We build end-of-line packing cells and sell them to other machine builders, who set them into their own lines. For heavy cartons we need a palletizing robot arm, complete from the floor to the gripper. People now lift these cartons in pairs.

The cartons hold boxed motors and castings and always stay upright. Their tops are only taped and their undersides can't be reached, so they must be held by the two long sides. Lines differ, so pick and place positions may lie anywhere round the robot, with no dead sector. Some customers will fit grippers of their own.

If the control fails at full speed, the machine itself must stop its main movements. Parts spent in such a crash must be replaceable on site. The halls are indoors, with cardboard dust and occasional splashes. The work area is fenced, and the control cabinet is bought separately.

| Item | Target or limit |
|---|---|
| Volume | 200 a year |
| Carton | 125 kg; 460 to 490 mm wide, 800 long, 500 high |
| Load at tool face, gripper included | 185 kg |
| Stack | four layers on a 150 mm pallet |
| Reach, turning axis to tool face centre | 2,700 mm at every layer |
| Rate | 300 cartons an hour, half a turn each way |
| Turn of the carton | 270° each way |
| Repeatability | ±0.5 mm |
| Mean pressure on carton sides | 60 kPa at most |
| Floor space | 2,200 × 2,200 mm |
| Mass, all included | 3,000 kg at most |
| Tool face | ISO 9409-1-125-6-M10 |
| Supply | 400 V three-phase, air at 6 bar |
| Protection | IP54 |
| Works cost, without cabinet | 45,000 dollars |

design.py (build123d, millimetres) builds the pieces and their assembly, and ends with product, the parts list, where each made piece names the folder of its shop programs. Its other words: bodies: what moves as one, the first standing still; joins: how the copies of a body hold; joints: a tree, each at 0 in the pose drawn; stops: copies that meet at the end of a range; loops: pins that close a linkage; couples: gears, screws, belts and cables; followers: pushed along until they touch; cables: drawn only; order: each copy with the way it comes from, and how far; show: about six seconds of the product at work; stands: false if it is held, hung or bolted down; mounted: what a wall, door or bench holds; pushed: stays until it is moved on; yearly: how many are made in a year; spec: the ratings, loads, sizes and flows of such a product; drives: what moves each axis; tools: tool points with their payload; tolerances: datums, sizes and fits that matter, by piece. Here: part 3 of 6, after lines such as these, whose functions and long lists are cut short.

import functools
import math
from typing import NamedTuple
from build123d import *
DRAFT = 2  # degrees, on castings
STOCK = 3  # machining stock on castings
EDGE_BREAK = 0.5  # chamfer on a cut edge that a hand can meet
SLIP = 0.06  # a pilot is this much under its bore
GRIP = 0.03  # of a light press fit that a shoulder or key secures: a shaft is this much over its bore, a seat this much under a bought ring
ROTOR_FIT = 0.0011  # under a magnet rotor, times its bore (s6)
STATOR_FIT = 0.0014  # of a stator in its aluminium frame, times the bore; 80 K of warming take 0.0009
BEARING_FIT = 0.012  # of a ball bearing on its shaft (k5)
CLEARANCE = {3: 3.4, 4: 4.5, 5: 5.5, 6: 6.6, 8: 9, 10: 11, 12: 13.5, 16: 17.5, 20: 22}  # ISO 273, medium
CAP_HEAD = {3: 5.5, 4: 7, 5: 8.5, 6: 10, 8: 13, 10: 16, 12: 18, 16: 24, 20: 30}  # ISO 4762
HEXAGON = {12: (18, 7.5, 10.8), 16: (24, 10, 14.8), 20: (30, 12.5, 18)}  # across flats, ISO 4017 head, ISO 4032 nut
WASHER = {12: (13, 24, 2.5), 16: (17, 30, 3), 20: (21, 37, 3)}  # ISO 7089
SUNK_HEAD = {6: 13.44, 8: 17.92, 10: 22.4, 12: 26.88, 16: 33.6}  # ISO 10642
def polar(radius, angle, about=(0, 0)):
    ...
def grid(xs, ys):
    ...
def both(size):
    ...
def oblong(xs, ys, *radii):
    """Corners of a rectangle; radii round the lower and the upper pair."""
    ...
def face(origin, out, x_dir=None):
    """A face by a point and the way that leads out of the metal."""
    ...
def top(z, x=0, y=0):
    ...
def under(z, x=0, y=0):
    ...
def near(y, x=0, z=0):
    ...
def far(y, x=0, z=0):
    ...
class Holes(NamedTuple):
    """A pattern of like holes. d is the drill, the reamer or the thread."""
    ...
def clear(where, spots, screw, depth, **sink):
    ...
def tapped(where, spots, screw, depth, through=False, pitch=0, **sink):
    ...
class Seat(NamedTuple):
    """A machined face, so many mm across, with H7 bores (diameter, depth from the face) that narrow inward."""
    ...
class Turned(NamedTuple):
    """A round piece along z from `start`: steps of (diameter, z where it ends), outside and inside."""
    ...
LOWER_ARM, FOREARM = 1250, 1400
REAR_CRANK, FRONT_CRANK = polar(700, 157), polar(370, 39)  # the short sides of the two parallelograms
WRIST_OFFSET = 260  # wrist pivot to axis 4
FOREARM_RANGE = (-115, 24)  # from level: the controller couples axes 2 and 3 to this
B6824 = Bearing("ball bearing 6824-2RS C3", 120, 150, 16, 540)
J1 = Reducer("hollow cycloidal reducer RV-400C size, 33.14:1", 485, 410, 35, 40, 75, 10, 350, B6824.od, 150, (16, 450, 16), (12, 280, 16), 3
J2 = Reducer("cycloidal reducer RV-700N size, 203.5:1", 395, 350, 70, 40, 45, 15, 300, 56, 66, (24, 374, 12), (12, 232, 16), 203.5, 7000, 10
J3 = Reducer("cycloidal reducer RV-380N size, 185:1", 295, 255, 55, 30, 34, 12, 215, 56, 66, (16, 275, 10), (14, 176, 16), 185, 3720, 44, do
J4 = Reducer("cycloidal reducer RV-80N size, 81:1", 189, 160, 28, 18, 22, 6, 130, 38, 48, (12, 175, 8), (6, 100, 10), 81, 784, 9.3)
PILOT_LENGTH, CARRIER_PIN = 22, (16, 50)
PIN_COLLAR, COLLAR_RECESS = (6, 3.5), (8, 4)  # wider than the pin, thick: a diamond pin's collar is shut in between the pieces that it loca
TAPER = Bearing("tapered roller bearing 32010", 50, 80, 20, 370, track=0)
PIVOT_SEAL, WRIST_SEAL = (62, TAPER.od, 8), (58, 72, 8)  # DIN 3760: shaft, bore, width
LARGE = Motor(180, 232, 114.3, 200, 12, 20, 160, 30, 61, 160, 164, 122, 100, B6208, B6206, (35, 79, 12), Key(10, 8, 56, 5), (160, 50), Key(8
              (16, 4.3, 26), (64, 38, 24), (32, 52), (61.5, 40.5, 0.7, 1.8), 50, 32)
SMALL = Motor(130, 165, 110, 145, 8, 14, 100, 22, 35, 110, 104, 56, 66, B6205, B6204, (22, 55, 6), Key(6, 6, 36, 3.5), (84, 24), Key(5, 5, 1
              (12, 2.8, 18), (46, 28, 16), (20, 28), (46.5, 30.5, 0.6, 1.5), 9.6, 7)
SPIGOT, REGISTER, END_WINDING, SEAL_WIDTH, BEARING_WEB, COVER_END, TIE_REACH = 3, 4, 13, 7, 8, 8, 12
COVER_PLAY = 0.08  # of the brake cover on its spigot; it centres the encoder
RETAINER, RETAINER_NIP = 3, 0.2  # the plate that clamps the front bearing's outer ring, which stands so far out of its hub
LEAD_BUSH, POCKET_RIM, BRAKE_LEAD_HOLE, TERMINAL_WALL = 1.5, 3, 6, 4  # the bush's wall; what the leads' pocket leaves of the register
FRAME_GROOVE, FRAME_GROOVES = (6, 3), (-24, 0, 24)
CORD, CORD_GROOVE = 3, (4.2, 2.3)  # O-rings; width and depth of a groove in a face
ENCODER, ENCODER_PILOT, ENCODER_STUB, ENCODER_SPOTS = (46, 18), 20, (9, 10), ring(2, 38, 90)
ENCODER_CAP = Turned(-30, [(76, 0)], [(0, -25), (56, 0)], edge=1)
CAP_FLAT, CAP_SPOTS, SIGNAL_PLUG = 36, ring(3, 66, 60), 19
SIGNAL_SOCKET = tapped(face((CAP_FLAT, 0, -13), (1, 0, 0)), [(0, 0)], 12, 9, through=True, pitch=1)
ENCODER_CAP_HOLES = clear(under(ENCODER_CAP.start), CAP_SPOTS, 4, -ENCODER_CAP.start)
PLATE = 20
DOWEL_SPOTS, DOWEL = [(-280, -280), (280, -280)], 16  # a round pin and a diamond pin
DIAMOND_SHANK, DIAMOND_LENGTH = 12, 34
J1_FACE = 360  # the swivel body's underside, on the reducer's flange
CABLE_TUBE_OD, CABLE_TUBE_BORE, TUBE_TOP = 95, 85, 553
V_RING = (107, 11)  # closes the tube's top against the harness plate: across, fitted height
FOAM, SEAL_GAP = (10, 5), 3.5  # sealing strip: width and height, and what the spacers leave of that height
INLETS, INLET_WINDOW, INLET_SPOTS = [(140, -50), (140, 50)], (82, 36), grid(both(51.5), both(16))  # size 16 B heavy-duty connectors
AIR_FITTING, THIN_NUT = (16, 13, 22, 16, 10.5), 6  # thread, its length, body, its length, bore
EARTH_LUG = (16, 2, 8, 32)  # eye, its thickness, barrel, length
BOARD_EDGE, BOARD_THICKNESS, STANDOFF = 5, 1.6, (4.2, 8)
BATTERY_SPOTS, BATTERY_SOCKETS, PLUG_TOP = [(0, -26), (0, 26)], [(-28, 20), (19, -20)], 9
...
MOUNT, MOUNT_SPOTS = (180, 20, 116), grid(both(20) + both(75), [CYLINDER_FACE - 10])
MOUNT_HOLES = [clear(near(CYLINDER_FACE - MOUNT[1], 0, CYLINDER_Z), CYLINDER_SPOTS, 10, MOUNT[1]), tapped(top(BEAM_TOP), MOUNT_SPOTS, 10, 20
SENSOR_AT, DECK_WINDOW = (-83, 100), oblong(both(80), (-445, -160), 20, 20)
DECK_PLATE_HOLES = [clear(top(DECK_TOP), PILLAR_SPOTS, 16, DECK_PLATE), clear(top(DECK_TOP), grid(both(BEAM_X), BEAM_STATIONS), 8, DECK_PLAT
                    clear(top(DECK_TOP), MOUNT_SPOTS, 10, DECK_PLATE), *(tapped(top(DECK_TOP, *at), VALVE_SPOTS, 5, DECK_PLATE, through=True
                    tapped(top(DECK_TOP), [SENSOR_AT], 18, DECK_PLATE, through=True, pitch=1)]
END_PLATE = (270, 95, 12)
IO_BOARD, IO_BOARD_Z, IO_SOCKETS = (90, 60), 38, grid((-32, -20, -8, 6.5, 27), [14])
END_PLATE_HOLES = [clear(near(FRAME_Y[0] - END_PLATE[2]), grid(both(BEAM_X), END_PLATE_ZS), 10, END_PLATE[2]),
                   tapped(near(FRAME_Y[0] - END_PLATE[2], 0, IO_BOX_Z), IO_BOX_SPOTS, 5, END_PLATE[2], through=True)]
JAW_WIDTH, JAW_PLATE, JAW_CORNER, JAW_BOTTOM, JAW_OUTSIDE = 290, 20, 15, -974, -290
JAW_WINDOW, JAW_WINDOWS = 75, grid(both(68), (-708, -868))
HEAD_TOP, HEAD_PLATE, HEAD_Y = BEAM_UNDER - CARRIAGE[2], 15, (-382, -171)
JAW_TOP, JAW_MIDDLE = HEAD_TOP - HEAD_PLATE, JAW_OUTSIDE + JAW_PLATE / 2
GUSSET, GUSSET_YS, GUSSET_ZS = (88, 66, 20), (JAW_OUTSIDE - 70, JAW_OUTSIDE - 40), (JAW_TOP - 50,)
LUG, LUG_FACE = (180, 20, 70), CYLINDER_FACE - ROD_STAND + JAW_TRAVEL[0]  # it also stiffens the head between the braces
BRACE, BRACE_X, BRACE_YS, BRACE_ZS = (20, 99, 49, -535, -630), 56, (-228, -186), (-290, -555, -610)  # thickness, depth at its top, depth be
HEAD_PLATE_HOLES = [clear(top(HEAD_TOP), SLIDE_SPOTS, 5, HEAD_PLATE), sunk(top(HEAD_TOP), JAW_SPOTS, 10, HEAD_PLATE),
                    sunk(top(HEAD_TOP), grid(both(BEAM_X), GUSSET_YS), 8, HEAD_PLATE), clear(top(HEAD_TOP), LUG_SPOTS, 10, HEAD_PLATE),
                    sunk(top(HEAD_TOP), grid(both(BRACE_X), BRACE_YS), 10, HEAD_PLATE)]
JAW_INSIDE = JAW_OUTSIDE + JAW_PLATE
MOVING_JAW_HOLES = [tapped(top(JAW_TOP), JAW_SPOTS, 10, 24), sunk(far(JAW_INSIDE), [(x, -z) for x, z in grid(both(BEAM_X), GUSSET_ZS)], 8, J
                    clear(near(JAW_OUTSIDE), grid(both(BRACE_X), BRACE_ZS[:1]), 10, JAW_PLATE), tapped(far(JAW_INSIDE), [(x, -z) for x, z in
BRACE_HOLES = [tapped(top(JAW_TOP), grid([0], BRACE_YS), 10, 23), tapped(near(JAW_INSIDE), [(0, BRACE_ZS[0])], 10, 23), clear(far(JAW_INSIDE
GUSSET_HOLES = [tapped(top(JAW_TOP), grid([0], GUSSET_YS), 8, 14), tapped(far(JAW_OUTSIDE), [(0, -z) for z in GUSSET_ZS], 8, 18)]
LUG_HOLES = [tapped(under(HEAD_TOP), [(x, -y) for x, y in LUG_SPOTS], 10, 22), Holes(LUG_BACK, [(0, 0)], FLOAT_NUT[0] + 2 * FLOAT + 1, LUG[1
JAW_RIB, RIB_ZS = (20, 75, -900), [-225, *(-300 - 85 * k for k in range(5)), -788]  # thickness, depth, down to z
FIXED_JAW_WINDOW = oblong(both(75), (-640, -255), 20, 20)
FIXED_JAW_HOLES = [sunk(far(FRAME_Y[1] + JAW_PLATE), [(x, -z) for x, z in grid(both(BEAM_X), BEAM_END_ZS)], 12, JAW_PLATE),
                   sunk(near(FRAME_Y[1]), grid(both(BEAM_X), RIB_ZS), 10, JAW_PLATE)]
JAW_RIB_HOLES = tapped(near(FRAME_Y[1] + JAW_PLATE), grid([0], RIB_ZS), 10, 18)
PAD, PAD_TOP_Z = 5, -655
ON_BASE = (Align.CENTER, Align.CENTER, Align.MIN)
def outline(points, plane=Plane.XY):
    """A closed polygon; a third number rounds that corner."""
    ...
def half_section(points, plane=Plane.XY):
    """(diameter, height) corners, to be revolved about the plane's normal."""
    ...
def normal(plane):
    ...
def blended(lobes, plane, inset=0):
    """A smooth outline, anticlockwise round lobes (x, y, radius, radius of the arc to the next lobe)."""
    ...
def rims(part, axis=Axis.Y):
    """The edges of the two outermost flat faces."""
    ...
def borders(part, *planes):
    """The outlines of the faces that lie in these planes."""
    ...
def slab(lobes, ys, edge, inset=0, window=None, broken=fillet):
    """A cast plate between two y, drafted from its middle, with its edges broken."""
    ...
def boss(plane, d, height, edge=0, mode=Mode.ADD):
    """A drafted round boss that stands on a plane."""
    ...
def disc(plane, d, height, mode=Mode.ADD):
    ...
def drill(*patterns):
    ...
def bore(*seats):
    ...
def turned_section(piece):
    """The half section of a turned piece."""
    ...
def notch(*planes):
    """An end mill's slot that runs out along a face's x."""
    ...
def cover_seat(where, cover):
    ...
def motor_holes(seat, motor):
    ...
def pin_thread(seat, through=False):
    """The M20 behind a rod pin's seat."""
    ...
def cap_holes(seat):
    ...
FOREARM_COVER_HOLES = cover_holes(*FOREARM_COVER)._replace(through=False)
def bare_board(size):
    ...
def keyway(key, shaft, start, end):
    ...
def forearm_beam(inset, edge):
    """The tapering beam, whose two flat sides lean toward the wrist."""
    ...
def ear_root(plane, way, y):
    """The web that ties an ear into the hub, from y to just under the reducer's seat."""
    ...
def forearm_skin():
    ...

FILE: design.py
@functools.cache
def forearm_rooms():
    """The cable channel with its three windows, and the grease room of axis 3."""
    with BuildPart() as channel:
        add(forearm_beam(FOREARM_WALL, FOREARM_EDGE - FOREARM_WALL))
        disc(far(-120), 2 * FOREARM_CHANNEL[0], 240, Mode.SUBTRACT)
        add(ear_root(*EARS[0], 14), mode=Mode.SUBTRACT)
        split(bisect_by=Plane.YZ.offset(FOREARM_CHANNEL[1]), keep=Keep.BOTTOM)
        disc(far(-120, FOREARM), 2 * FOREARM_CHANNEL[2], 240, Mode.SUBTRACT)
        disc(JUNCTION_SEAT.face.offset(-16), JUNCTION_WINDOW, 24)
        across, depth = WINDOW_BEAD
        for where, d in ((FOREARM_COVER[0], CORE_COVER[1]), (GROMMET_SEAT.face, GROMMET_SEAT.bores[0][0] - 2 * STOCK)):
            revolve(half_section([(0, 0), (across + 2 * BEAD_SLOPE * depth, 0), (across, -depth), (0, -depth)], where), normal(where), mode=Mode.SUBTRACT)
            disc(where.offset(-depth - 1), d, depth + 9)
    return channel.part, Solid.revolve(half_section(J3_ROOM, far(0)).face(), 360, Axis.Y)


def make_forearm():
    with BuildPart() as arm:
        add(forearm_skin())
        add(forearm_rooms(), mode=Mode.SUBTRACT)
        bore(J3_SEAT, MOTOR3_SEAT, *EYE_SEATS, JUNCTION_SEAT, GROMMET_SEAT, cover_seat(*FOREARM_COVER))
        drill(J3_HOLES, motor_holes(MOTOR3_SEAT, LARGE), CAM_HOLES, JUNCTION_HOLES, FOREARM_COVER_HOLES, *AIR_PORTS, *J3_PORTS, *FOREARM_PLUG_HOLES)
        drill(FOREARM_LIFT_HOLE)
        notch(FOREARM_NOTCH)
    return arm.part


@functools.cache
def link_casting():
    middle = sum(LINK_Y) / 2
    with BuildPart() as link:
        add(slab(LINK_LOBES, LINK_Y, LINK_EDGE, window=LINK_WINDOW))
        for spot, d in (((0, 0), LINK_HUB), (REAR_CRANK, LINK_BOSS), (FRONT_CRANK, LINK_BOSS)):
            boss(near(middle, *spot), d, middle - LINK_FACE + STOCK)
        boss(far(middle), LINK_HUB, LINK_HUB_END + STOCK - middle)
    return link.part


def make_elbow_link():
    with BuildPart() as link:
        add(link_casting())
        bore(*LINK_SEATS, *LINK_PIN_SEATS)
        chamfer(borders(link.part, *(seat.face for seat in LINK_SEATS)).edges(), EDGE_BREAK)
        drill(cap_holes(LINK_SEATS[1]), *(pin_thread(seat, through=True) for seat in LINK_PIN_SEATS), LINK_TOOLING)
    return link.part


def make_elbow_stub():
    with BuildPart() as stub:
        revolve(turned_section(ELBOW_STUB), Axis.Z)
        drill(ELBOW_STUB_HOLES)
    return stub.part


def make_pivot_cap():
    with BuildPart() as cap:
        revolve(turned_section(PIVOT_CAP), Axis.Z)
        drill(PIVOT_CAP_HOLES)
    return cap.part


def wrist_hull(inset):
    """Flat sides, and a round nose that swells forward as it rises."""
    (x, z), radius = WRIST_NOSE
    half, flat = WRIST_SIDE - inset, radius - WRIST_SIDE
    with BuildPart() as hull:
        with BuildSketch(face((x, 0, z), (0, 0, 1), (-1, 0, 0))):
            with BuildLine():
                Polyline((flat, half), (0, half), (0, -half), (flat, -half))
                ThreePointArc((flat, -half), (flat + half, 0), (flat, half))
            make_face()
        revolve(axis=normal(far(0, x, z)))
    return hull.part


def horn_flare():
    axis = far(0, *HORN_FLARE_AT)
    with BuildPart() as flare:
        revolve(half_section(HORN_FLARE, axis), normal(axis))
        extrude(blended(WRIST_RIM, near(0)), HORN_Y[1], both=True, taper=DRAFT, mode=Mode.INTERSECT)
    return flare.part


@functools.cache
def wrist_skin():
    with BuildPart() as skin:
        extrude(blended(WRIST_RIM, near(0)), WRIST_SIDE + 10, both=True, taper=DRAFT)
        add(wrist_hull(0), mode=Mode.INTERSECT)
        sides = skin.faces().filter_by(GeomType.TORUS) + skin.faces().filter_by(Axis.Y)
        fillet([edge for rim in skin.faces() if rim not in sides for edge in rim.edges() if edge in sides.edges()], WRIST_EDGE)
        disc(J4_SEAT.face.offset(STOCK).reverse(), J4_COLLAR, 30)
        add(horn_flare())
    return skin.part


@functools.cache
def wrist_horn():
    with BuildPart() as horn:
        extrude(blended(HORN_LOBES, near(HORN_Y[0])), HORN_Y[1] - HORN_Y[0], dir=(0, 1, 0), taper=DRAFT)
        fillet(rims(horn.part), 8)
        extrude(blended(HORN_ROOT, near(HORN_ROOT_Y)), WRIST_SIDE - HORN_ROOT_Y - 1, dir=(0, 1, 0), taper=DRAFT)
        fillet(horn.faces().sort_by(Axis.Y)[0].edges(), 10)
        boss(far(HORN_Y[1] - 2, *FRONT_CRANK), HORN_POST, PIN_FACE + STOCK + 2 - HORN_Y[1])
        angle, length, thickness = POST_RIB
        for y, reach, width in ((HORN_Y[1] - 1, length, thickness + 4), (PIN_FACE - 6, HORN_POST / 2 - 4, thickness)):
            with BuildSketch(near(y, *polar(reach / 2 - thickness / 4, angle, FRONT_CRANK))):
                SlotOverall(reach + thickness / 2, width, rotation=angle)
        loft()
        boss(near(HORN_Y[0], *FRONT_CRANK), *HORN_BOSS, edge=1)
    return horn.part


@functools.cache
def wrist_rooms():
    """The open well for motor and forearm, the pocket under its floor, and the grease room of axis 4."""
    back, inside = -2 * WRIST_TAIL, WRIST_SIDE - WRIST_WALL
    side = [(back, FORK_INSIDE), (FORK_RUN_OUT[0], FORK_INSIDE, 100), (FORK_RUN_OUT[1], inside), (WRIST_NOSE[1], inside)]
    with BuildPart() as well:
        extrude(outline([(x, -y, *r) for x, y, *r in side] + side[::-1], top(WRIST_FLOOR)), WRIST_NOSE[1])
        fillet(well.faces().sort_by(Axis.Z)[0].edges(), FORK_BLEND)
        extrude(outline(oblong((back, BULKHEAD[0]), both(FORK_INSIDE), FORK_BLEND, FORK_BLEND), top(back)), -2 * back)
        add(wrist_hull(WRIST_WALL), mode=Mode.INTERSECT)
        disc(under(MOTOR4_FACE + STOCK, WRIST_OFFSET), MOTOR4_SEAT.across - 4, 10, Mode.SUBTRACT)
        disc(SWITCH_SEAT.face.offset(STOCK).reverse(), SWITCH_SEAT.across - 4, 20, Mode.SUBTRACT)
        for cheek in (near(-CHEEK_INSIDE), far(CHEEK_INSIDE)):
            disc(cheek, 122, WRIST_SIDE - CHEEK_INSIDE, Mode.SUBTRACT)
    end, half, roof = WRIST_POCKET
    with BuildPart() as pocket:
        extrude(outline(oblong((BULKHEAD[1], end), both(half), 12, 12), top(roof)), -WRIST_TAIL)
        fillet(pocket.faces().sort_by(Axis.Z)[-1].edges(), 6)
    axis = top(0, WRIST_OFFSET)
    return well.part, pocket.part, Solid.revolve(half_section(J4_ROOM, axis).face(), 360, normal(axis))


def make_wrist_housing():
    with BuildPart() as housing:
        add(wrist_skin())
        add(wrist_rooms(), mode=Mode.SUBTRACT)
        add(wrist_horn())
        bore(*CHEEK_SEATS, J4_SEAT, MOTOR4_SEAT, HORN_SEAT, SWITCH_SEAT)
        drill(J4_HOLES, motor_holes(MOTOR4_SEAT, SMALL), *map(cap_holes, CHEEK_SEATS), pin_thread(HORN_SEAT), HOSE_CLIP_HOLE, J4_PORT, J4_WAY, WRIST_DRAINS, *WRIST_PLUG_HOLES, SWITCH_HOLES)
        notch(COLLAR_NOTCH)
    return housing.part


def make_wrist_shaft():
    with BuildPart() as shaft:
        revolve(turned_section(WRIST_SHAFT), Axis.Z)
        drill(PULLER_HOLE)
    return shaft.part


def make_wrist_spacer():
    with BuildPart() as spacer:
        revolve(turned_section(WRIST_SPACER), Axis.Z)
    return spacer.part


def make_limit_cam():
    """Its dwell faces the switch while the forearm is in its range."""
    (low, high), land = FOREARM_RANGE, CAM_DWELL + CAM_LIFT
    with BuildPart() as cam:
        with BuildSketch():
            with BuildLine():
                ThreePointArc(*(polar(CAM_DWELL, angle) for angle in (low, 0, high)))
                Line(polar(CAM_DWELL, high), polar(land, high + CAM_RAMP))
                ThreePointArc(*(polar(land, angle) for angle in (high + CAM_RAMP, 180, low - CAM_RAMP)))
                Line(polar(land, low - CAM_RAMP), polar(CAM_DWELL, low))
            make_face()
            Circle(WRIST_SEAL[0] / 2 + 0.2, mode=Mode.SUBTRACT)
        extrude(amount=CAM_THICKNESS)
        drill(CAM_SCREW_HOLES)
    return cam.part


def make_tool_flange():
    with BuildPart() as flange:
        revolve(turned_section(TOOL_FLANGE), Axis.Z)
        drill(*TOOL_FLANGE_HOLES, FLANGE_PORT)
        notch(FLANGE_NOTCH)
    return flange.part


# ================================================================ rods

def rod_tube_length(centres):
    return centres - 2 * (PLUG_FACE + PLUG_COLLAR)


def rod_tube(centres):
    with BuildPart() as tube:
        with BuildSketch():
            Circle(ROD_TUBE / 2)
            Circle(ROD_TUBE / 2 - ROD_WALL, mode=Mode.SUBTRACT)
        extrude(amount=rod_tube_length(centres))
    return tube.part


def make_rear_rod_tube():
    return rod_tube(LOWER_ARM)


def make_front_rod_tube():
    return rod_tube(FOREARM)


def make_rod_plug():
    with BuildPart() as plug:
        revolve(turned_section(ROD_PLUG), Axis.Z)
    return plug.part


def make_rod_pin():
    """A shoulder bolt, which clamps the rod end's ball and its spacer."""
    across_flats, height = PIN_HEAD
    with BuildPart() as pin:
        revolve(turned_section(ROD_PIN), Axis.Z)
        with BuildSketch():
            Circle(across_flats)
            RegularPolygon(across_flats / 2, 6, major_radius=False, mode=Mode.SUBTRACT)
        extrude(amount=height, mode=Mode.SUBTRACT)
    return pin.part


def make_rod_spacer():
    with BuildPart() as spacer:
        revolve(turned_section(ROD_SPACER), Axis.Z)
    return spacer.part


# ================================================================ motors

def motor_outline(m, grooved=False):
    """The square body, with a flute at each corner for the mounting screw and its key."""
    flute = CAP_HEAD[m.screw] / 2 + 4
    with BuildSketch() as body:
        Rectangle(2 * m.flat, 2 * m.flat)
        Rectangle(m.circle + flute, m.circle + flute, rotation=45, mode=Mode.INTERSECT)
        with PolarLocations(m.circle / 2 + flute, 4, 45):
            SlotCenterToCenter(2 * flute, 2 * flute, mode=Mode.SUBTRACT)
        if grooved:
            for turn in range(0, 360, 90):
                with Locations(*(Rot(0, 0, turn) * Pos(m.flat, y * m.side / LARGE.side) for y in FRAME_GROOVES)):
                    Rectangle(2 * FRAME_GROOVE[1], FRAME_GROOVE[0], mode=Mode.SUBTRACT)
    return body.sketch


def flange_outline(m):
    with BuildSketch() as flange:
        Rectangle(m.side, m.side)
        Circle(m.corners / 2, mode=Mode.INTERSECT)
    return flange.sketch


def shaft_seal(m):
    return (m.front.d, m.front.d + 15, SEAL_WIDTH)


def bearing_zs(m):
    """Where the front and the rear bearing begin."""
    return -BEARING_WEB - m.front.width, m.shield_end + BEARING_WEB / 2


def flange_groove(m):
    """Inner diameter, width and depth of the O-ring's groove."""
    return m.pilot + 3, *CORD_GROOVE


def tie_spots(m, where):
    return [(x, y * where.z_dir.Z) for x, y in m.tie_spots]


def tie_holes(m, where, depth, sink):
    return clear(where, tie_spots(m, where), m.tie[2], depth, counterbore=(CAP_HEAD[m.tie[2]] + 1, sink))


def front_shield_features(m):
    """The large shield is iron, which grows no more than the bearing does: its seat stays tight when warm, under the pinion's reversing load."""
    hub, (grip, shoulder) = under(bearing_zs(m)[0] + RETAINER_NIP), (BEARING_FIT, 14) if m is LARGE else (GRIP, 8)
    seats = [Seat(top(SPIGOT), 0, (shaft_seal(m)[1:],)), Seat(hub, 0, ((m.front.od - grip, m.front.width - RETAINER_NIP), (m.front.od - shoulder, -hub.origin.Z - BEARING_WEB / 2)))]
    return seats, [clear(under(-m.flange), m.mount_spots, m.screw, m.flange), tie_holes(m, top(0), m.flange, m.flange + TIE_REACH - m.tie[3]), tapped(hub, m.retainer_spots, 4, 9)]


def make_motor_front_shield(m=LARGE):
    seats, holes = front_shield_features(m)
    groove, width, depth = flange_groove(m)
    with BuildPart() as shield:
        extrude(flange_outline(m), -m.flange)
        disc(top(0), m.pilot - SLIP, SPIGOT)
        disc(under(-m.flange), m.bore - SLIP, REGISTER)
        disc(under(-m.flange), m.hub, -seats[1].face.origin.Z - m.flange)
        revolve(half_section([(groove, 0), (groove + 2 * width, 0), (groove + 2 * width, -depth), (groove, -depth)]), Axis.Z, mode=Mode.SUBTRACT)
        bore(*seats)
        drill(*holes)
    return shield.part


def retainer_holes(m):
    return clear(under(bearing_zs(m)[0] - RETAINER), m.retainer_spots, 4, RETAINER)


def make_motor_retainer(m=LARGE):
    with BuildPart() as retainer:
        with BuildSketch(under(bearing_zs(m)[0])):
            Circle(m.hub / 2)
            Circle((m.front.od - 7) / 2, mode=Mode.SUBTRACT)
        extrude(amount=RETAINER)
        drill(retainer_holes(m))
    return retainer.part


def frame_bore(m):
    return Turned(m.frame_end, [(m.corners, -m.flange)], [(m.neck, m.middle - m.stack / 2), (m.bore, -m.flange)], edge=1)


def frame_holes(m):
    return [tapped(end, tie_spots(m, end), m.tie[2], TIE_REACH + 3) for end in (top(-m.flange), under(m.frame_end))]


def make_motor_frame(m=LARGE):
    """A length of extruded profile, bored for the stator."""
    with BuildPart() as frame:
        extrude(top(m.frame_end) * motor_outline(m, grooved=True), m.frame)
        revolve(turned_section(frame_bore(m)), Axis.Z, mode=Mode.INTERSECT)
        drill(*frame_holes(m))
    return frame.part


def socket_face(m):
    """The power socket's housing lies over rear shield and brake cover; x runs toward the flange."""
    return face((m.flat, 0, m.frame_end - 1 - m.terminal[1] / 2), (1, 0, 0), (0, 0, 1))


def socket_spots(m):
    """Two screws go into the shield, and two into the cover."""
    length, width, _ = m.terminal
    return grid((width / 2 - 7, width / 2 + 7 - length), both(width / 2 + 6))


def brake_lead_level(m):
    return m.frame_end - m.terminal[0] + 12


def rear_shield_features(m):
    inner, (hole, _, pocket) = m.frame_end + REGISTER, m.leads
    centre = m.neck / 2 - POCKET_RIM - pocket / 2
    seats = [Seat(top(inner), 0, ((m.rear.od, inner - bearing_zs(m)[1] + m.spring_room), (m.rear.d + 6, inner - m.shield_end))),
             Seat(top(inner, centre), 0, ((pocket, inner - m.lead_level + hole / 2 + 1),))]
    return seats, [clear(top(m.frame_end), m.tie_spots, m.tie[2], m.shield - SPIGOT), tapped(under(m.shield_end), m.brake_spots, m.tie[2], 14),
                   Holes(face((m.flat, 0, m.lead_level), (1, 0, 0)), [(0, 0)], hole, m.flat - centre - pocket / 4), tapped(socket_face(m), socket_spots(m)[:2], 4, 8)]


def make_motor_rear_shield(m=LARGE):
    seats, holes = rear_shield_features(m)
    with BuildPart() as shield:
        extrude(top(m.joint) * motor_outline(m), m.shield - SPIGOT)
        disc(under(m.joint), m.room - COVER_PLAY, SPIGOT)
        disc(top(m.frame_end), m.neck - SLIP, REGISTER)
        bore(*seats)
        drill(*holes)
    return shield.part


def motor_cover_features(m):
    """The bore that sits on the rear shield's spigot and the one that takes the encoder's are cut in one holding."""
    wall = m.flat - m.room / 2
    return [Seat(top(m.joint), 0, ((m.room, m.joint - m.end - COVER_END),))], [
        tie_holes(m, under(m.end), m.joint - m.end, m.cover + m.shield + TIE_REACH - m.tie[4]), Holes(under(m.end), [(0, 0)], ENCODER_PILOT, COVER_END, reamed=True),
        tapped(under(m.end), ENCODER_SPOTS, 3, COVER_END, through=True), tapped(under(m.end), CAP_SPOTS, 4, COVER_END, through=True),
        Holes(face((m.flat, 0, brake_lead_level(m)), (1, 0, 0)), [(0, 0)], BRAKE_LEAD_HOLE, wall + 1), tapped(socket_face(m), socket_spots(m)[2:], 4, wall + 6, through=True)]


def make_motor_cover(m=LARGE):
    seats, holes = motor_cover_features(m)
    with BuildPart() as cover:
        extrude(top(m.end) * motor_outline(m), m.joint - m.end)
        bore(*seats)
        drill(*holes)
    return cover.part


def shaft_steps(m):
    """Encoder disc, brake hub, rotor and both bearings each stop on a shoulder."""
    (front, rear), (stub, length), rotor = bearing_zs(m), ENCODER_STUB, m.front.d + 4
    return Turned(m.end - length - 1, [
        (stub - SLIP / 4, m.end - 1), (stub + 4, m.shield_end - m.brake[1]), (m.brake_seat + GRIP, rear), (m.rear.d + BEARING_FIT, rear + m.rear.width), (m.rear.d + 6, m.middle - m.stack / 2),
        (round(rotor * (1 + ROTOR_FIT), 2), m.middle + m.stack / 2), (m.front.d + 8, front), (m.front.d + BEARING_FIT, SPIGOT + 1), (m.shaft[0] - SLIP / 3, m.shaft[1])])


def key_seats(m):
    """The floors of the keyways for gear and brake, with x along the shaft, and their keys."""
    seats = ((m.key, m.shaft[0], m.shaft[1] - 8), (m.brake_key, m.brake_seat, m.shield_end - 3))
    return [(face((d / 2 - key.sunk, 0, end - key.length / 2), (1, 0, 0), (0, 0, 1)), key) for key, d, end in seats]


def shaft_end_hole(m):
    return tapped(top(m.shaft[1]), [(0, 0)], m.shaft[2], 2 * m.shaft[2] + 2)


def stub_hole(m):
    return tapped(under(shaft_steps(m).start), [(0, 0)], 4, 11)


def make_motor_shaft(m=LARGE):
    with BuildPart() as shaft:
        revolve(turned_section(shaft_steps(m)), Axis.Z)
        for floor, key in key_seats(m):
            with BuildSketch(floor):
                SlotOverall(key.length, key.width)
            extrude(amount=key.height, mode=Mode.SUBTRACT)
        drill(shaft_end_hole(m), stub_hole(m))
    return shaft.part


def make_wrist_motor_front_shield():
    return make_motor_front_shield(SMALL)


def make_wrist_motor_retainer():
    return make_motor_retainer(SMALL)


def make_wrist_motor_frame():
    return make_motor_frame(SMALL)


def make_wrist_motor_rear_shield():
    return make_motor_rear_shield(SMALL)


def make_wrist_motor_cover():
    return make_motor_cover(SMALL)


def make_wrist_motor_shaft():
    return make_motor_shaft(SMALL)


def make_encoder_cap():
    with BuildPart() as cap:
        revolve(turned_section(ENCODER_CAP), Axis.Z)
        split(bisect_by=SIGNAL_SOCKET.face, keep=Keep.BOTTOM)
        drill(ENCODER_CAP_HOLES, SIGNAL_SOCKET)
    return cap.part

# ================================================================ gripper

def make_gripper_adapter():
    with BuildPart() as adapter:
        revolve(turned_section(ADAPTER), Axis.Z)
        bore(*ADAPTER_SEATS)
        drill(*ADAPTER_HOLES)
    return adapter.part


def make_pillar():
    with BuildPart() as pillar:
        revolve(turned_section(PILLAR), Axis.Z)
        drill(*PILLAR_HOLES)
    return pillar.part


def plate(plane, corners, thickness, *patterns, window=None):
    """Plate that lies behind a face, cut to its corners and drilled."""
    with BuildPart() as part:
        extrude(outline(corners, plane), thickness, dir=-plane.z_dir)
        if window:
            extrude(outline(window, plane), thickness, dir=-plane.z_dir, mode=Mode.SUBTRACT)
        drill(*patterns)
    return part.part


def deck_blank():
    with BuildPart() as deck:
        add(plate(top(DECK_TOP), oblong(both(FRAME_WIDTH / 2), FRAME_Y), DECK_PLATE, window=DECK_WINDOW))
        chamfer(deck.faces().sort_by(Axis.Z)[-1].edges(), EDGE_BREAK)
        drill(*DECK_PLATE_HOLES)
    return deck.part


def make_gripper_deck():
    with BuildPart() as deck:
        add(deck_blank())
        bore(*DECK_SEATS)
        drill(DECK_DOWEL_HOLES)
    return deck.part


def make_gripper_beam():
    with BuildPart() as beam:
        with BuildSketch(near(FRAME_Y[1], 0, BEAM_TOP - BEAM[1] / 2)):
            Rectangle(*BEAM)
            with Locations((-BEAM[0] / 2, -BEAM[1] / 2)):
                Rectangle((BEAM[0] - RAIL[0]) / 2, RAIL_SHOULDER, align=(Align.MIN, Align.MAX))
        extrude(amount=FRAME_Y[1] - FRAME_Y[0])
        bore(BEAM_COLLAR_SEAT)
        drill(*BEAM_HOLES, BEAM_DOWEL_HOLES)
    return beam.part


def make_end_plate():
    width, height, thickness = END_PLATE
    return plate(near(FRAME_Y[0] - thickness), oblong(both(width / 2), (DECK_TOP - height, DECK_TOP), 6, 6), thickness, *END_PLATE_HOLES)


def make_cylinder_mount(stock=0):
    """The edge by which it hangs is milled square."""
    width, thickness, height = MOUNT
    where = near(CYLINDER_FACE - thickness)
    return plate(where, oblong(both(width / 2), (BEAM_TOP - height, BEAM_TOP + stock), 10), thickness, *MOUNT_HOLES, Holes(where, [(0, CYLINDER_Z)], CYLINDER_BOSS[0] + 1, thickness))


def make_jaw_head():
    return plate(top(HEAD_TOP), oblong(both(JAW_WIDTH / 2), HEAD_Y, 8, 8), HEAD_PLATE, *HEAD_PLATE_HOLES)


def jaw_corners(height):
    return oblong(both(JAW_WIDTH / 2), (JAW_BOTTOM, height), JAW_CORNER)


def jaw(where, height, thickness, *patterns, window=None):
    return plate(where, jaw_corners(height), thickness, Holes(where, JAW_WINDOWS, JAW_WINDOW, thickness), *patterns, window=window)


def make_moving_jaw():
    return jaw(near(JAW_OUTSIDE), JAW_TOP, JAW_PLATE, *MOVING_JAW_HOLES)


def make_fixed_jaw():
    return jaw(near(FRAME_Y[1]), DECK_TOP, JAW_PLATE, *FIXED_JAW_HOLES, window=FIXED_JAW_WINDOW)


def make_jaw_pad():
    return jaw(near(0), PAD_TOP_Z, PAD)


def make_jaw_gusset():
    reach, height, thickness = GUSSET
    corners = [(JAW_OUTSIDE, JAW_TOP), (JAW_OUTSIDE - reach, JAW_TOP), (JAW_OUTSIDE - reach, JAW_TOP - 24), (JAW_OUTSIDE - 30, JAW_TOP - height), (JAW_OUTSIDE, JAW_TOP - height)]
    return plate(Plane.YZ.offset(thickness / 2), corners, thickness, *GUSSET_HOLES)


def make_jaw_brace():
    """It stands on the moving jaw's inner face, above the carton."""
    thickness, depth, tail, knee, low = BRACE
    corners = [(0, JAW_TOP), (0, low), (tail, low, 6), (tail, knee, 40), (depth, JAW_TOP - 70, 60), (depth, JAW_TOP)]
    return plate(Plane.YZ.offset(thickness / 2), [(JAW_INSIDE + y, *rest) for y, *rest in corners], thickness, *BRACE_HOLES)


def make_jaw_rib():
    """It runs from the beam's end, over the jaw's screws, to behind the pad."""
    thickness, depth, low = JAW_RIB
    corners = [(0, DECK_TOP), (0, low), (20, low, 6), (depth, BEAM_UNDER - 150, 200), (depth, BEAM_UNDER, 20), (24, DECK_TOP, 6)]
    with BuildPart() as rib:
        add(plate(Plane.YZ.offset(thickness / 2), [(FRAME_Y[1] + JAW_PLATE + y, *rest) for y, *rest in corners], thickness))
        chamfer(rims(rib.part, Axis.X), EDGE_BREAK)
        drill(JAW_RIB_HOLES)
    return rib.part


def make_rod_lug(stock=0):
    """The edge on which it stands is milled square."""
    width, thickness, height = LUG
    return plate(near(LUG_FACE - thickness), oblong(both(width / 2), (HEAD_TOP - stock, HEAD_TOP + height), 0, 20), thickness, *LUG_HOLES)


def make_io_board():
    return bare_board(IO_BOARD)


# ================================================================ bought parts, to their catalogue sizes

def revolved(*sections):
    with BuildPart() as part:
        for points in sections:
            revolve(half_section(points), Axis.Z)
    return part.part


def annulus(d, od, z0, z1, edge=0):
    """Half section of a ring; edge breaks its corners."""
    if not edge:
        return [(d, z0), (od, z0), (od, z1), (d, z1)]
    return [(d, z0 + edge), (d + 2 * edge, z0), (od - 2 * edge, z0), (od, z0 + edge), (od, z1 - edge), (od - 2 * edge, z1), (d + 2 * edge, z1), (d, z1 - edge)]


def shank(d, length, z=0):
    tip = min(0.6, 0.12 * d)
    return [(0, -length), (d - 2 * tip, -length), (d, tip - length), (d, z)]


def hexagon(across_flats, z0, z1, mode=Mode.ADD):
    with BuildSketch(top(z0)) as sketch:
        RegularPolygon(across_flats / 2, 6, major_radius=False)
    extrude(sketch.sketch, z1 - z0, mode=mode)


@functools.cache
def make_screw(kind):
    """ISO 4762, 7380, 10642 and 4017 screws and threaded rod, by name."""
    standard, size = kind.split(" M")
    d, length = map(int, size.split("x"))
    head, height = {"ISO4762": (CAP_HEAD.get(d), d), "ISO7380": (1.75 * d + 0.5 * (d < 6), 0.55 * d)}.get(standard, (0, 0))
    sections = {"ISO4762": lambda: [*shank(d, length), (head, 0), (head, 0.9 * d), (0.88 * head, d), (0, d)],
                "ISO7380": lambda: [*shank(d, length), (head, 0), (head, 0.15 * height), (0.85 * head, 0.55 * height), (0.45 * head, height), (0, height)],
                "ISO10642": lambda: [*shank(d, length, (d - SUNK_HEAD[d]) / 2), (SUNK_HEAD[d], 0), (0, 0)]}
    with BuildPart() as screw:
        revolve(half_section(sections.get(standard, lambda: [*shank(d, length), (0, 0)])()), Axis.Z)
        if standard == "ISO4017":
            hexagon(HEXAGON[d][0], 0, HEXAGON[d][1])
        elif standard != "ROD":
            hexagon((0.8 if standard == "ISO4762" else 0.55) * d, height - 0.4 * d, height, Mode.SUBTRACT)
    return screw.part


def make_nut(d, across_flats, height):
    with BuildPart() as nut:
        hexagon(across_flats, 0, height)
        revolve(half_section(annulus(d, 1.16 * across_flats, 0, height, 0.06 * across_flats)[2:6] + [(d, height), (d, 0)]), Axis.Z, mode=Mode.INTERSECT)
    return nut.part


def make_washer(d):
    return revolved(annulus(*WASHER[d][:2], 0, WASHER[d][2]))


def make_dowel(d, length):
    return revolved([(0, 0), (0.8 * d, 0), (d, 0.1 * d), (d, length - 0.1 * d), (0.8 * d, length), (0, length)])


def diamond_relief(d, z, length):
    """Four flats leave a pin two narrow lands, at +y and -y."""
    with BuildSketch(top(z)) as relief:
        Circle(d)
        Polygon((0.4 * d, 0), (0, 0.65 * d), (-0.4 * d, 0), (0, -0.65 * d), mode=Mode.SUBTRACT)
    extrude(relief.sketch, length, mode=Mode.SUBTRACT)


def make_pressed_diamond_pin(d, length, shank):
    """Its collar stands on z = 0. Its head bears along y only, so that the holes' distance along x may scatter."""
    head, tip, lead, collar, thick = d - SLIP / 2, length - shank, 0.1 * d, d + PIN_COLLAR[0], PIN_COLLAR[1]
    with BuildPart() as pin:
        revolve(half_section([(0, -shank), (d - 2 * lead, -shank), (d, lead - shank), (d, 0), (collar, 0), (collar, thick),
                              (head, thick), (head, tip - 2 * lead), (d - 3 * lead, tip), (0, tip)]), Axis.Z)
        diamond_relief(d, thick, tip)
    return pin.part


def make_diamond_pin():
    """Its head bears only across the line to the round dowel; a nut under the plate holds it."""
    shank = DIAMOND_SHANK - SLIP / 2
    with BuildPart() as pin:
        revolve(half_section([(0, -DIAMOND_LENGTH), (shank - 2, -DIAMOND_LENGTH), (shank, 1 - DIAMOND_LENGTH), (shank, 0), (DOWEL, 0), (DOWEL, PLATE - 2), (0.8 * DOWEL, PLATE), (0, PLATE)]), Axis.Z)
        diamond_relief(DOWEL, 3, PLATE)
        with BuildSketch():
            Circle(DOWEL)
            Rectangle(0.8 * DOWEL, 2 * DOWEL, mode=Mode.SUBTRACT)
        extrude(amount=3, mode=Mode.SUBTRACT)
    return pin.part


def make_anchor():
    """Stud, washer and nut; the part in the concrete is left off"""
    with BuildPart() as anchor:
        revolve(half_section([(0, -PLATE), (20, -PLATE), (20, 0), (WASHER[20][1], 0), (WASHER[20][1], 3), (20, 3), (20, 48), (16, 52), (0, 52)]), Axis.Z)
        hexagon(HEXAGON[20][0], 3, 3 + HEXAGON[20][2])
    return anchor.part


def make_o_ring(d, cord):
    with BuildPart() as seal:
        Torus((d + cord) / 2, cord / 2)
    return seal.part


def make_lip_seal(d, od, width):
    """DIN 3760 A; the lip is drawn 0.2 into its shaft."""
    return revolved([(d - 0.4, 0.7 * width), (d + 2, 0), (od, 0), (od, width), (od - 3, width), (od - 3, 2), (d + 4, 2), (d + 3, width), (d + 1, width)])


def make_disc_spring(m):
    """Pressed to its room, and drawn 0.2 into the bearing's outer ring."""
    od, d, thickness, _ = m.spring
    height = m.spring_room + 0.2
    return revolved([(d, 0), (od, height - thickness), (od, height), (d, thickness)])


def make_shim():
    d, od, thickness = PIVOT_SHIM
    return revolved(annulus(d + 0.1, od, 0, thickness))


def ball_track(b, d):
    """The groove in a ball bearing's inner ring, from the diameter d inward"""
    return [(d, 0.25 * b.width), (d - 2 * b.track, 0.35 * b.width), (d - 2 * b.track, 0.65 * b.width), (d, 0.75 * b.width)] if b.track else []


def make_inner_ring(b):
    shoulder = b.d + 0.32 * (b.od - b.d)
    ring = annulus(b.d, shoulder, 0, b.width, 0.5)
    return revolved([*ring[:4], *ball_track(b, shoulder), *ring[4:]])


def make_outer_ring(b):
    """The outer ring; its balls or rollers are drawn as one band"""
    free = b.d + 0.32 * (b.od - b.d) + 0.2
    race = b.od - 0.28 * (b.od - b.d)
    return revolved([(free, 1), (race, 1), (race, 0), *annulus(b.d, b.od, 0, b.width, 0.5)[2:6], (race, b.width), (race, b.width - 1), (free, b.width - 1),
                     *reversed(ball_track(b, free))])


def make_lock_nut():
    across, width, _ = LOCK_NUT
    with BuildPart() as nut:
        revolve(half_section([(TAPER.d, 0), (59, 0), (across, 3), (across, width), (TAPER.d, width)]), Axis.Z)
        with PolarLocations(across / 2, 4):
            Box(5, 6, width, align=ON_BASE, mode=Mode.SUBTRACT)
    return nut.part


def reducer_inside(j):
    """The case's bore, the carrier's waist, and where the two main bearings and the two discs lie."""
    first, last = 3 - j.back, j.flange + j.nose - 10
    width = (last - first) / 5
    return round(0.9 * j.pilot), round(0.77 * j.pilot), [(first, first + width), (last - width, last)], [(first + k * width + 1, first + (k + 1.5) * width - 1) for k in (1, 2.5)]


def pilot_cord(j):
    """The O-ring on the case's pilot: the groove's floor, the cord, and its z."""
    return j.pilot - 5, CORD, -10


def make_reducer_case(j):
    race = reducer_inside(j)[0]
    floor, cord, z = pilot_cord(j)
    pilot, end = j.pilot - SLIP, j.flange + j.nose
    behind = [(pilot - 10, -j.back), (pilot - 10, -PILOT_LENGTH)] if j.back > PILOT_LENGTH else []
    with BuildPart() as case:
        revolve(half_section([(race, -j.back), *behind, (pilot - 2, -PILOT_LENGTH), (pilot, 1 - PILOT_LENGTH), (pilot, z - 2.1), (floor, z - 2.1), (floor, z + 2.1), (pilot, z + 2.1), (pilot, 0),
                              (j.od, 0), (j.od, j.flange), (pilot, j.flange), (pilot, end), (j.hub + 1, end), (j.hub + 1, end - 8), (race, end - 8)]), Axis.Z)
        drill(case_holes(j))
    return case.part


def case_holes(j):
    return clear(top(j.flange), j.case_spots, j.case_screws[2], j.flange)


def carrier_holes(j):
    return tapped(top(j.front), j.hub_spots, j.hub_screws[2], 2 * j.hub_screws[2] + 2)


def carrier_dowel_holes(j):
    return Holes(top(j.front), j.dowel_spots, CARRIER_PIN[0], CARRIER_PIN[1] - ARM_WEB + 3, through=False, reamed=True)


SLEEVE_FOOT = J1_FACE - GEAR_UNDER + SLEEVE_LENGTH  # where the lower bearing of the hollow reducer's input gear stands in the carrier


def make_reducer_carrier(j):
    waist, shoulder = reducer_inside(j)[1], j.flange + j.nose - 10
    inner, outer, floor = j.cord - 1, j.cord - 1 + 2 * CORD_GROOVE[0], j.front - CORD_GROOVE[1]
    mouth = [(BEARING_SHOULDER, j.front), (BEARING_SHOULDER, SLEEVE_FOOT), (j.bore, SLEEVE_FOOT)] if j is J1 else [(j.bore, j.front)]
    with BuildPart() as carrier:
        revolve(half_section([(j.bore, 2 - j.back), (waist, 2 - j.back), (waist, shoulder), (j.hub - SLIP, shoulder), (j.hub - SLIP, j.front - 1), (j.hub - 2, j.front),
                              (outer, j.front), (outer, floor), (inner, floor), (inner, j.front), *mouth]), Axis.Z)
        drill(carrier_holes(j), *[carrier_dowel_holes(j)] * bool(j.dowels))
    return carrier.part


def make_main_bearing(j):
    race, waist, ((z0, z1), _), _ = reducer_inside(j)
    return revolved(annulus(waist + 0.1, race, 0, z1 - z0, 1))


def make_cycloid_disc(j):
    race, waist, _, ((z0, z1), _) = reducer_inside(j)
    return revolved(annulus(waist, race - 2, 0, z1 - z0))


GEAR_REACH = {J2: J2_FACE - MOTOR2_FACE, J3: J3_FACE - MOTOR3_FACE, J4: MOTOR4_FACE - J4_FACE}  # from the motor's flange to the reducer's


def make_input_gear(m, j):
    """The reducer's long input gear, bored and keyed for the motor. It runs through the carrier to the spur stage at the output end; its teeth aren't drawn."""
    (d, length, screw), tip, well = m.shaft, j.bore - 3, CAP_HEAD[m.shaft[2]] + 2
    end = GEAR_REACH[j] + j.front - 8
    waist = [(tip, length + 10), (tip - 13, length + 10), (tip - 13, end - 36), (tip, end - 36)] if end - length > 60 else []
    with BuildPart() as gear:
        revolve(half_section([(d, SPIGOT + 1), (tip, SPIGOT + 1), *waist, (tip, end - 1), (tip - 2, end), (well, end), (well, length + 10),
                              (CLEARANCE[screw], length + 10), (CLEARANCE[screw], length + 1), (d, length + 1)]), Axis.Z)
        keyway(m.key, d, 0, length)
    return gear.part


SLEEVE_HOLES = tapped(top(0), SLEEVE_SPOTS, 8, 18, through=True)


def make_input_sleeve():
    """The hollow reducer's input gear, with a flange for the centre gear and a journal for its lower bearing."""
    journal, shank = B6824.width - SLEEVE_LENGTH, B6824.d + 7
    with BuildPart() as sleeve:
        revolve(half_section([(SLEEVE_BORE, -SLEEVE_LENGTH), (B6824.d, -SLEEVE_LENGTH), (B6824.d, journal), (shank, journal), (shank, journal + 8), (J1.bore - 2, journal + 8), (J1.bore - 2, journal + 48),
                              (shank, journal + 48), (shank, -18), (172, -18), (172, 0), (SLEEVE_PILOT - SLIP, 0), (SLEEVE_PILOT - SLIP, 4), (SLEEVE_BORE, 4)]), Axis.Z)
        drill(SLEEVE_HOLES)
    return sleeve.part


def make_stator(m):
    low, high = m.middle - m.stack / 2, m.middle + m.stack / 2
    inner, outer, seat = m.rotor + 12, m.bore - 10, round(m.bore * (1 + STATOR_FIT), 2)
    return revolved([(m.rotor + 1.4, low), (inner, low), (inner, low - END_WINDING, 4), (outer, low - END_WINDING, 4), (outer, low), (seat, low),
                     (seat, high), (outer, high), (outer, high + END_WINDING, 4), (inner, high + END_WINDING, 4), (inner, high), (m.rotor + 1.4, high)])


def make_rotor(m):
    return revolved(annulus(m.front.d + 4, m.rotor, m.middle - m.stack / 2, m.middle + m.stack / 2, 0.6))


def brake_holes(m):
    screw = m.tie[2]
    return clear(under(-m.brake[1]), m.brake_spots, screw, m.brake[1], counterbore=(CAP_HEAD[screw] + 1, screw + 0.5))


def make_brake(m):
    (d, length), bore_d = m.brake, m.rear.d + 16
    with BuildPart() as brake:
        revolve(half_section([(bore_d, 0), (d, 0), (d, -length), (bore_d, -length), (bore_d, -10.2), (d - 26, -10.2), (d - 26, -4.8), (bore_d, -4.8)]), Axis.Z)
        drill(brake_holes(m))
    return brake.part


def make_brake_hub(m):
    """Keyed, and pressed up to the shaft's shoulder."""
    nose, end = bearing_zs(m)[1] - m.shield_end, -m.brake_key.length - 4
    with BuildPart() as hub:
        hexagon(m.rear.d + 6, end, -1)
        disc(top(-1), m.rear.d + 4, nose + 1)
        disc(top(end), m.brake_seat, nose - end, Mode.SUBTRACT)
        keyway(m.brake_key, m.brake_seat, end, nose)
    return hub.part


def make_brake_disc(m):
    """It slides on its hub's hexagon, so that the springs can press it on the fixed face."""
    with BuildPart() as rotor:
        disc(top(-10), m.brake[0] - 28, 5)
        hexagon(m.rear.d + 6.08, -10, -5, Mode.SUBTRACT)
    return rotor.part


def make_encoder():
    """A spigot centres it in the brake cover; the disc's screw is reached through its back."""
    (d, length), pilot = ENCODER, ENCODER_PILOT - SLIP / 4
    with BuildPart() as encoder:
        revolve(half_section([(15, SPIGOT), (pilot - 1, SPIGOT), (pilot, SPIGOT - 0.5), (pilot, 0), (d, 0), (d, -length), (9, -length), (9, 1 - length), (15, 1 - length),
                              (15, -10), (31, -10), (31, -7), (15, -7)]), Axis.Z)
        drill(clear(top(0), ENCODER_SPOTS, 3, length))
    return encoder.part


def make_encoder_disc():
    stub, length = ENCODER_STUB
    return revolved([(stub, -1), (14, -1), (14, -8), (30, -8), (30, -9), (14, -9), (14, -14), (CLEARANCE[4], -14), (CLEARANCE[4], -length - 2), (stub, -length - 2)])


def make_key(size):
    with BuildPart() as key:
        with BuildSketch():
            SlotOverall(size.length - 0.2, size.width)
        extrude(amount=size.height)
    return key.part


def make_socket(thread, reach, length):
    """A round panel socket that is screwed into a wall, with a thread for its plug's ring."""
    with BuildPart() as socket:
        revolve(half_section([*shank(thread, reach), (thread, length), (0, length)]), Axis.Z)
        hexagon(thread + 3, 0, 4)
    return socket.part


def socket_holes(m):
    return clear(top(TERMINAL_WALL), socket_spots(m), 4, TERMINAL_WALL)


def make_power_socket(m):
    """A flanged housing on a gasket. The leads are crimped to its contacts outside the motor, and it is screwed down flat over their slack."""
    (length, width, height), (thread, plug) = m.terminal, m.socket
    middle = top(0, (width - length) / 2)
    with BuildPart() as socket:
        with BuildSketch(middle):
            RectangleRounded(length, width + 24, 5)
        extrude(amount=TERMINAL_WALL)
        with BuildSketch(middle.offset(TERMINAL_WALL)):
            RectangleRounded(length, width, 5)
        extrude(amount=height - TERMINAL_WALL)
        disc(top(height), thread, plug // 2)
        with BuildSketch(middle):
            RectangleRounded(length - 2 * TERMINAL_WALL, width - 2 * TERMINAL_WALL, 2)
        extrude(amount=height - TERMINAL_WALL, mode=Mode.SUBTRACT)
        drill(socket_holes(m))
    return socket.part


def make_lead_bush(m):
    """It lines the leads' hole as far as their pocket."""
    hole = m.leads[0]
    return revolved(annulus(hole - 2 * LEAD_BUSH, hole + 0.2, m.neck / 2 - POCKET_RIM - m.flat, 0, 0.4))


def make_angled_plug(thread, d):
    """Its ring goes on the socket along z, and its cable leaves along +y."""
    with BuildPart() as plug:
        revolve(half_section([(thread, 5), (d, 5), (d, 0.5 * d + 5), (0.8 * d, 0.5 * d + 5), (0.8 * d, 1.9 * d, 0.25 * d), (0, 1.9 * d), (0, 0.45 * d + 5), (thread, 0.45 * d + 5)]), Axis.Z)
        revolve(half_section([(0, 0), (0.66 * d, 0), (0.66 * d, 0.7 * d), (0.75 * d, 0.7 * d), (0.75 * d, 1.1 * d), (0, 1.1 * d)], far(0, 0, 1.4 * d)), normal(far(0, 0, 1.4 * d)))
    return plug.part


def make_inlet():
    """Bulkhead housing and insert of a heavy-duty connector."""
    with BuildPart() as inlet:
        Box(113, 43, 5, align=ON_BASE)
        Box(93, 43, 24, align=ON_BASE)
        with Locations(under(0)):
            Box(INLET_WINDOW[0] - 4, INLET_WINDOW[1] - 2, 14, align=ON_BASE)
        drill(clear(top(5), INLET_SPOTS, 4, 5))
    return inlet.part


def make_inlet_plug():
    """Its hood, with the gland pointing down the slope."""
    with BuildPart() as plug:
        extrude(outline([(-46.5, 24), (46.5, 24), (46.5, 95, 16), (-46.5, 95, 6)], near(0)), 21.5, both=True)
        disc(face((-46.5, 0, 68), (-1, 0, 0)), 38, 22)
    return plug.part


def make_bulkhead(thread, reach, d, length, bore_d):
    """A gland or a hose fitting that is locked in a wall."""
    return revolved([(bore_d, -reach), (thread - 1, -reach), (thread, 0.5 - reach), (thread, 0), (d, 0), (d, length, 2), (bore_d, length)])


def make_thin_nut(d):
    return make_nut(d, d + 8, THIN_NUT)


def make_foam_frame(length, width):
    """Sealing strip at its free height, laid round an opening of this size."""
    with BuildPart() as frame:
        with BuildSketch():
            RectangleRounded(length + 2 + 2 * FOAM[0], width + 2 + 2 * FOAM[0], 7 + FOAM[0])
            RectangleRounded(length + 2, width + 2, 7, mode=Mode.SUBTRACT)
        extrude(amount=FOAM[1])
    return frame.part


def make_earth_lug():
    """Its lead leaves along +x."""
    eye, thickness, barrel, length = EARTH_LUG
    with BuildPart() as lug:
        disc(top(0), eye, thickness)
        with Locations((eye / 2 + 1, 0)):
            Box(4, barrel - 2, barrel / 2 + thickness, align=ON_BASE)
        disc(face((eye / 2, 0, barrel / 2 + thickness + 0.5), (1, 0, 0)), barrel, length - eye / 2)
        drill(clear(top(thickness), [(0, 0)], 8, thickness))
    return lug.part


def make_spacer(screw, length):
    return revolved(annulus(CLEARANCE[screw], 2 * screw, 0, length))


def make_battery():
    with BuildPart() as battery:
        Box(58, 64, 3, align=ON_BASE)
        Box(58, 36, 20, align=ON_BASE)
        drill(clear(top(3), BATTERY_SPOTS, 4, 3))
    return battery.part


def make_standoff():
    return revolved(annulus(3, STANDOFF[0], 0, STANDOFF[1]))


def buffer_holes(b):
    return clear(top(b.length), b.spots, 8, b.length, counterbore=(CAP_HEAD[8] + 2, b.length - b.plate))


def make_buffer(b):
    with BuildPart() as block:
        Box(b.width, b.height, b.length, align=ON_BASE)
        fillet(block.edges().filter_by(Axis.Z), 4)
        drill(buffer_holes(b))
    return block.part


def make_v_ring():
    """It grips the cable tube, and its lip is drawn 0.2 into the plate above."""
    across, height = V_RING
    return revolved([(CABLE_TUBE_OD - 2, -height), (across - 2, -height), (across, -5), (across - 7, -4.5), (across + 1, -1), (across, 0.2), (CABLE_TUBE_OD - 2, -3.5)])


def make_conduit_clamp():
    """A hinged ring on an M10 stud; the conduit runs along x."""
    with BuildPart() as clamp:
        revolve(half_section([*shank(10, 14), (10, 2), (22, 2), (22, CLAMP_STANDOFF - CONDUIT / 2), (0, CLAMP_STANDOFF - CONDUIT / 2)]), Axis.Z)
        with Locations(face((0, 0, CLAMP_STANDOFF), (1, 0, 0))):
            Cylinder(CONDUIT / 2 + 7, 22)
            with Locations((-CONDUIT / 2 - 12, 0)):
                Box(16, 14, 22)
            Cylinder(CONDUIT / 2 + 0.5, 22, mode=Mode.SUBTRACT)
    return clamp.part


JUNCTION_SEAM, JUNCTION_EAR = 38, 8
JUNCTION_SPOUT, JUNCTION_GLANDS = face((0, -36, JUNCTION_SEAM), (0, -1, 0), (1, 0, 0)), [face((-36, y, JUNCTION_SEAM), (-1, 0, 0), (0, 0, 1)) for y in both(12)]


def make_conduit_fitting():
    """One of two like halves, which close round the conduit's end."""
    across, length, bore_d = CONDUIT_FITTING
    with BuildPart() as half:
        with BuildSketch():
            RectangleRounded(*FITTING_FLANGE[:2], 6)
        extrude(amount=FITTING_FLANGE[2])
        revolve(half_section([(0, 0), (across, 0), (across, length, 2), (0, length)]), Axis.Z)
        disc(top(0), bore_d, length, Mode.SUBTRACT)
        drill(clear(top(FITTING_FLANGE[2]), FITTING_HOLES.spots, 5, FITTING_FLANGE[2]))
        split(bisect_by=Plane.YZ)
    return half.part


def make_junction(keep=Keep.BOTTOM):
    """A flanged conduit elbow, with two side glands for the elbow motor's leads. Its lid parts from it through spout and glands."""
    with BuildPart() as junction:
        revolve(half_section([(0, 0), (JUNCTION, 0), (JUNCTION, 8, 2), (80, 8), (78, 74, 16), (0, 74)]), Axis.Z)
        disc(JUNCTION_SPOUT.offset(-20), CONDUIT + 8, 58)
        for gland in JUNCTION_GLANDS:
            disc(gland.offset(-8), 23, 22)
        with Locations(*JUNCTION_SPOTS):
            Cylinder(7.5, JUNCTION_SEAM + JUNCTION_EAR, align=ON_BASE)
        revolve(half_section([(0, 0), (70, 0), (68, 69, 12), (0, 69)]), Axis.Z, mode=Mode.SUBTRACT)
        disc(JUNCTION_SPOUT.offset(-20), CONDUIT + 1, 58, Mode.SUBTRACT)
        for gland in JUNCTION_GLANDS:
            disc(gland.offset(-14), 17, 28, Mode.SUBTRACT)
        drill(clear(top(JUNCTION_SEAM + JUNCTION_EAR), JUNCTION_SPOTS, 6, JUNCTION_SEAM + JUNCTION_EAR))
        split(bisect_by=top(JUNCTION_SEAM), keep=keep)
    return junction.part


def make_grommet(hole, depth, bundle):
    """A slit rubber insert that is tight in its hole and round each cable."""
    with BuildPart() as insert:
        revolve(half_section([(0, 4), (hole + 10, 4, 2), (hole + 10, 0), (hole + 0.4, 0), (hole + 0.4, -depth), (0, -depth)]), Axis.Z)
        drill(*(Holes(top(4), [spot], d - 0.4, depth + 4) for d, spot in bundle))
    return insert.part


def make_air_elbow():
    with BuildPart() as elbow:
        revolve(half_section([*shank(12, 11), (12, 2), (17, 2), (17, 30, 6), (0, 30)]), Axis.Z)
        disc(face((0, 0, 21), (1, 0, 0)), 15, 32)
    return elbow.part


def make_grease_nipple():
    with BuildPart() as nipple:
        revolve(half_section([*shank(10, 9), (10, 1), (5, 1), (5, 9), (6.5, 11), (4, 14), (0, 14)]), Axis.Z)
        hexagon(11, 0.5, 5)
    return nipple.part


def make_screw_plug(d, length):
    with BuildPart() as plug:
        revolve(half_section([*shank(d, length), (0, 0)]), Axis.Z)
        hexagon(d / 2, -d / 2, 0, Mode.SUBTRACT)
    return plug.part


def make_grease_elbow():
    """Its hose leaves along +x."""
    with BuildPart() as elbow:
        revolve(half_section([*shank(10, 8), (10, 1), (14, 1), (14, 19, 4), (0, 19)]), Axis.Z)
        disc(face((0, 0, 12), (1, 0, 0)), 12, 20)
    return elbow.part


def make_hose_clip():
    """A ring on a tapped foot; the hose runs along x."""
    with BuildPart() as clip:
        disc(top(0), 16, 11)
        with Locations(face((0, 0, 22), (1, 0, 0))):
            Cylinder(13.5, 16)
            Cylinder(10.5, 16, mode=Mode.SUBTRACT)
        drill(tapped(under(0), [(0, 0)], 6, 10, through=True))
    return clip.part

SWITCH_COLLAR = (SWITCH_FRONT + 4 - ROLLER_AT, 3)  # from the roller; it ends the plunger's travel both ways


def make_limit_switch():
    """z runs along its plunger, from the middle of the roller; its spring and contacts aren't drawn."""
    (length, width, thickness), front, (collar, height) = SWITCH, SWITCH_FRONT - ROLLER_AT, SWITCH_COLLAR
    with BuildPart() as switch:
        with Locations(top(front)):
            Box(thickness, width, length, align=ON_BASE)
        disc(top(front), SWITCH_PLUNGER + 0.1, collar - front, Mode.SUBTRACT)
        disc(top(collar), SWITCH_PLUNGER + 3.1, height + SWITCH_TRAVEL, Mode.SUBTRACT)
        drill(clear(face((thickness / 2, 0, SWITCH_SEAT.face.origin.X - ROLLER_AT), (1, 0, 0)), SWITCH_SPOTS, 4, thickness))
    return switch.part


def make_limit_plunger():
    (d, width), (collar, height) = SWITCH_ROLLER, SWITCH_COLLAR
    with BuildPart() as plunger:
        revolve(half_section([(0, 0), (SWITCH_PLUNGER, 0), (SWITCH_PLUNGER, collar), (SWITCH_PLUNGER + 3, collar), (SWITCH_PLUNGER + 3, collar + height), (0, collar + height)]), Axis.Z)
        disc(far(-width / 2), d, width)
    return plunger.part
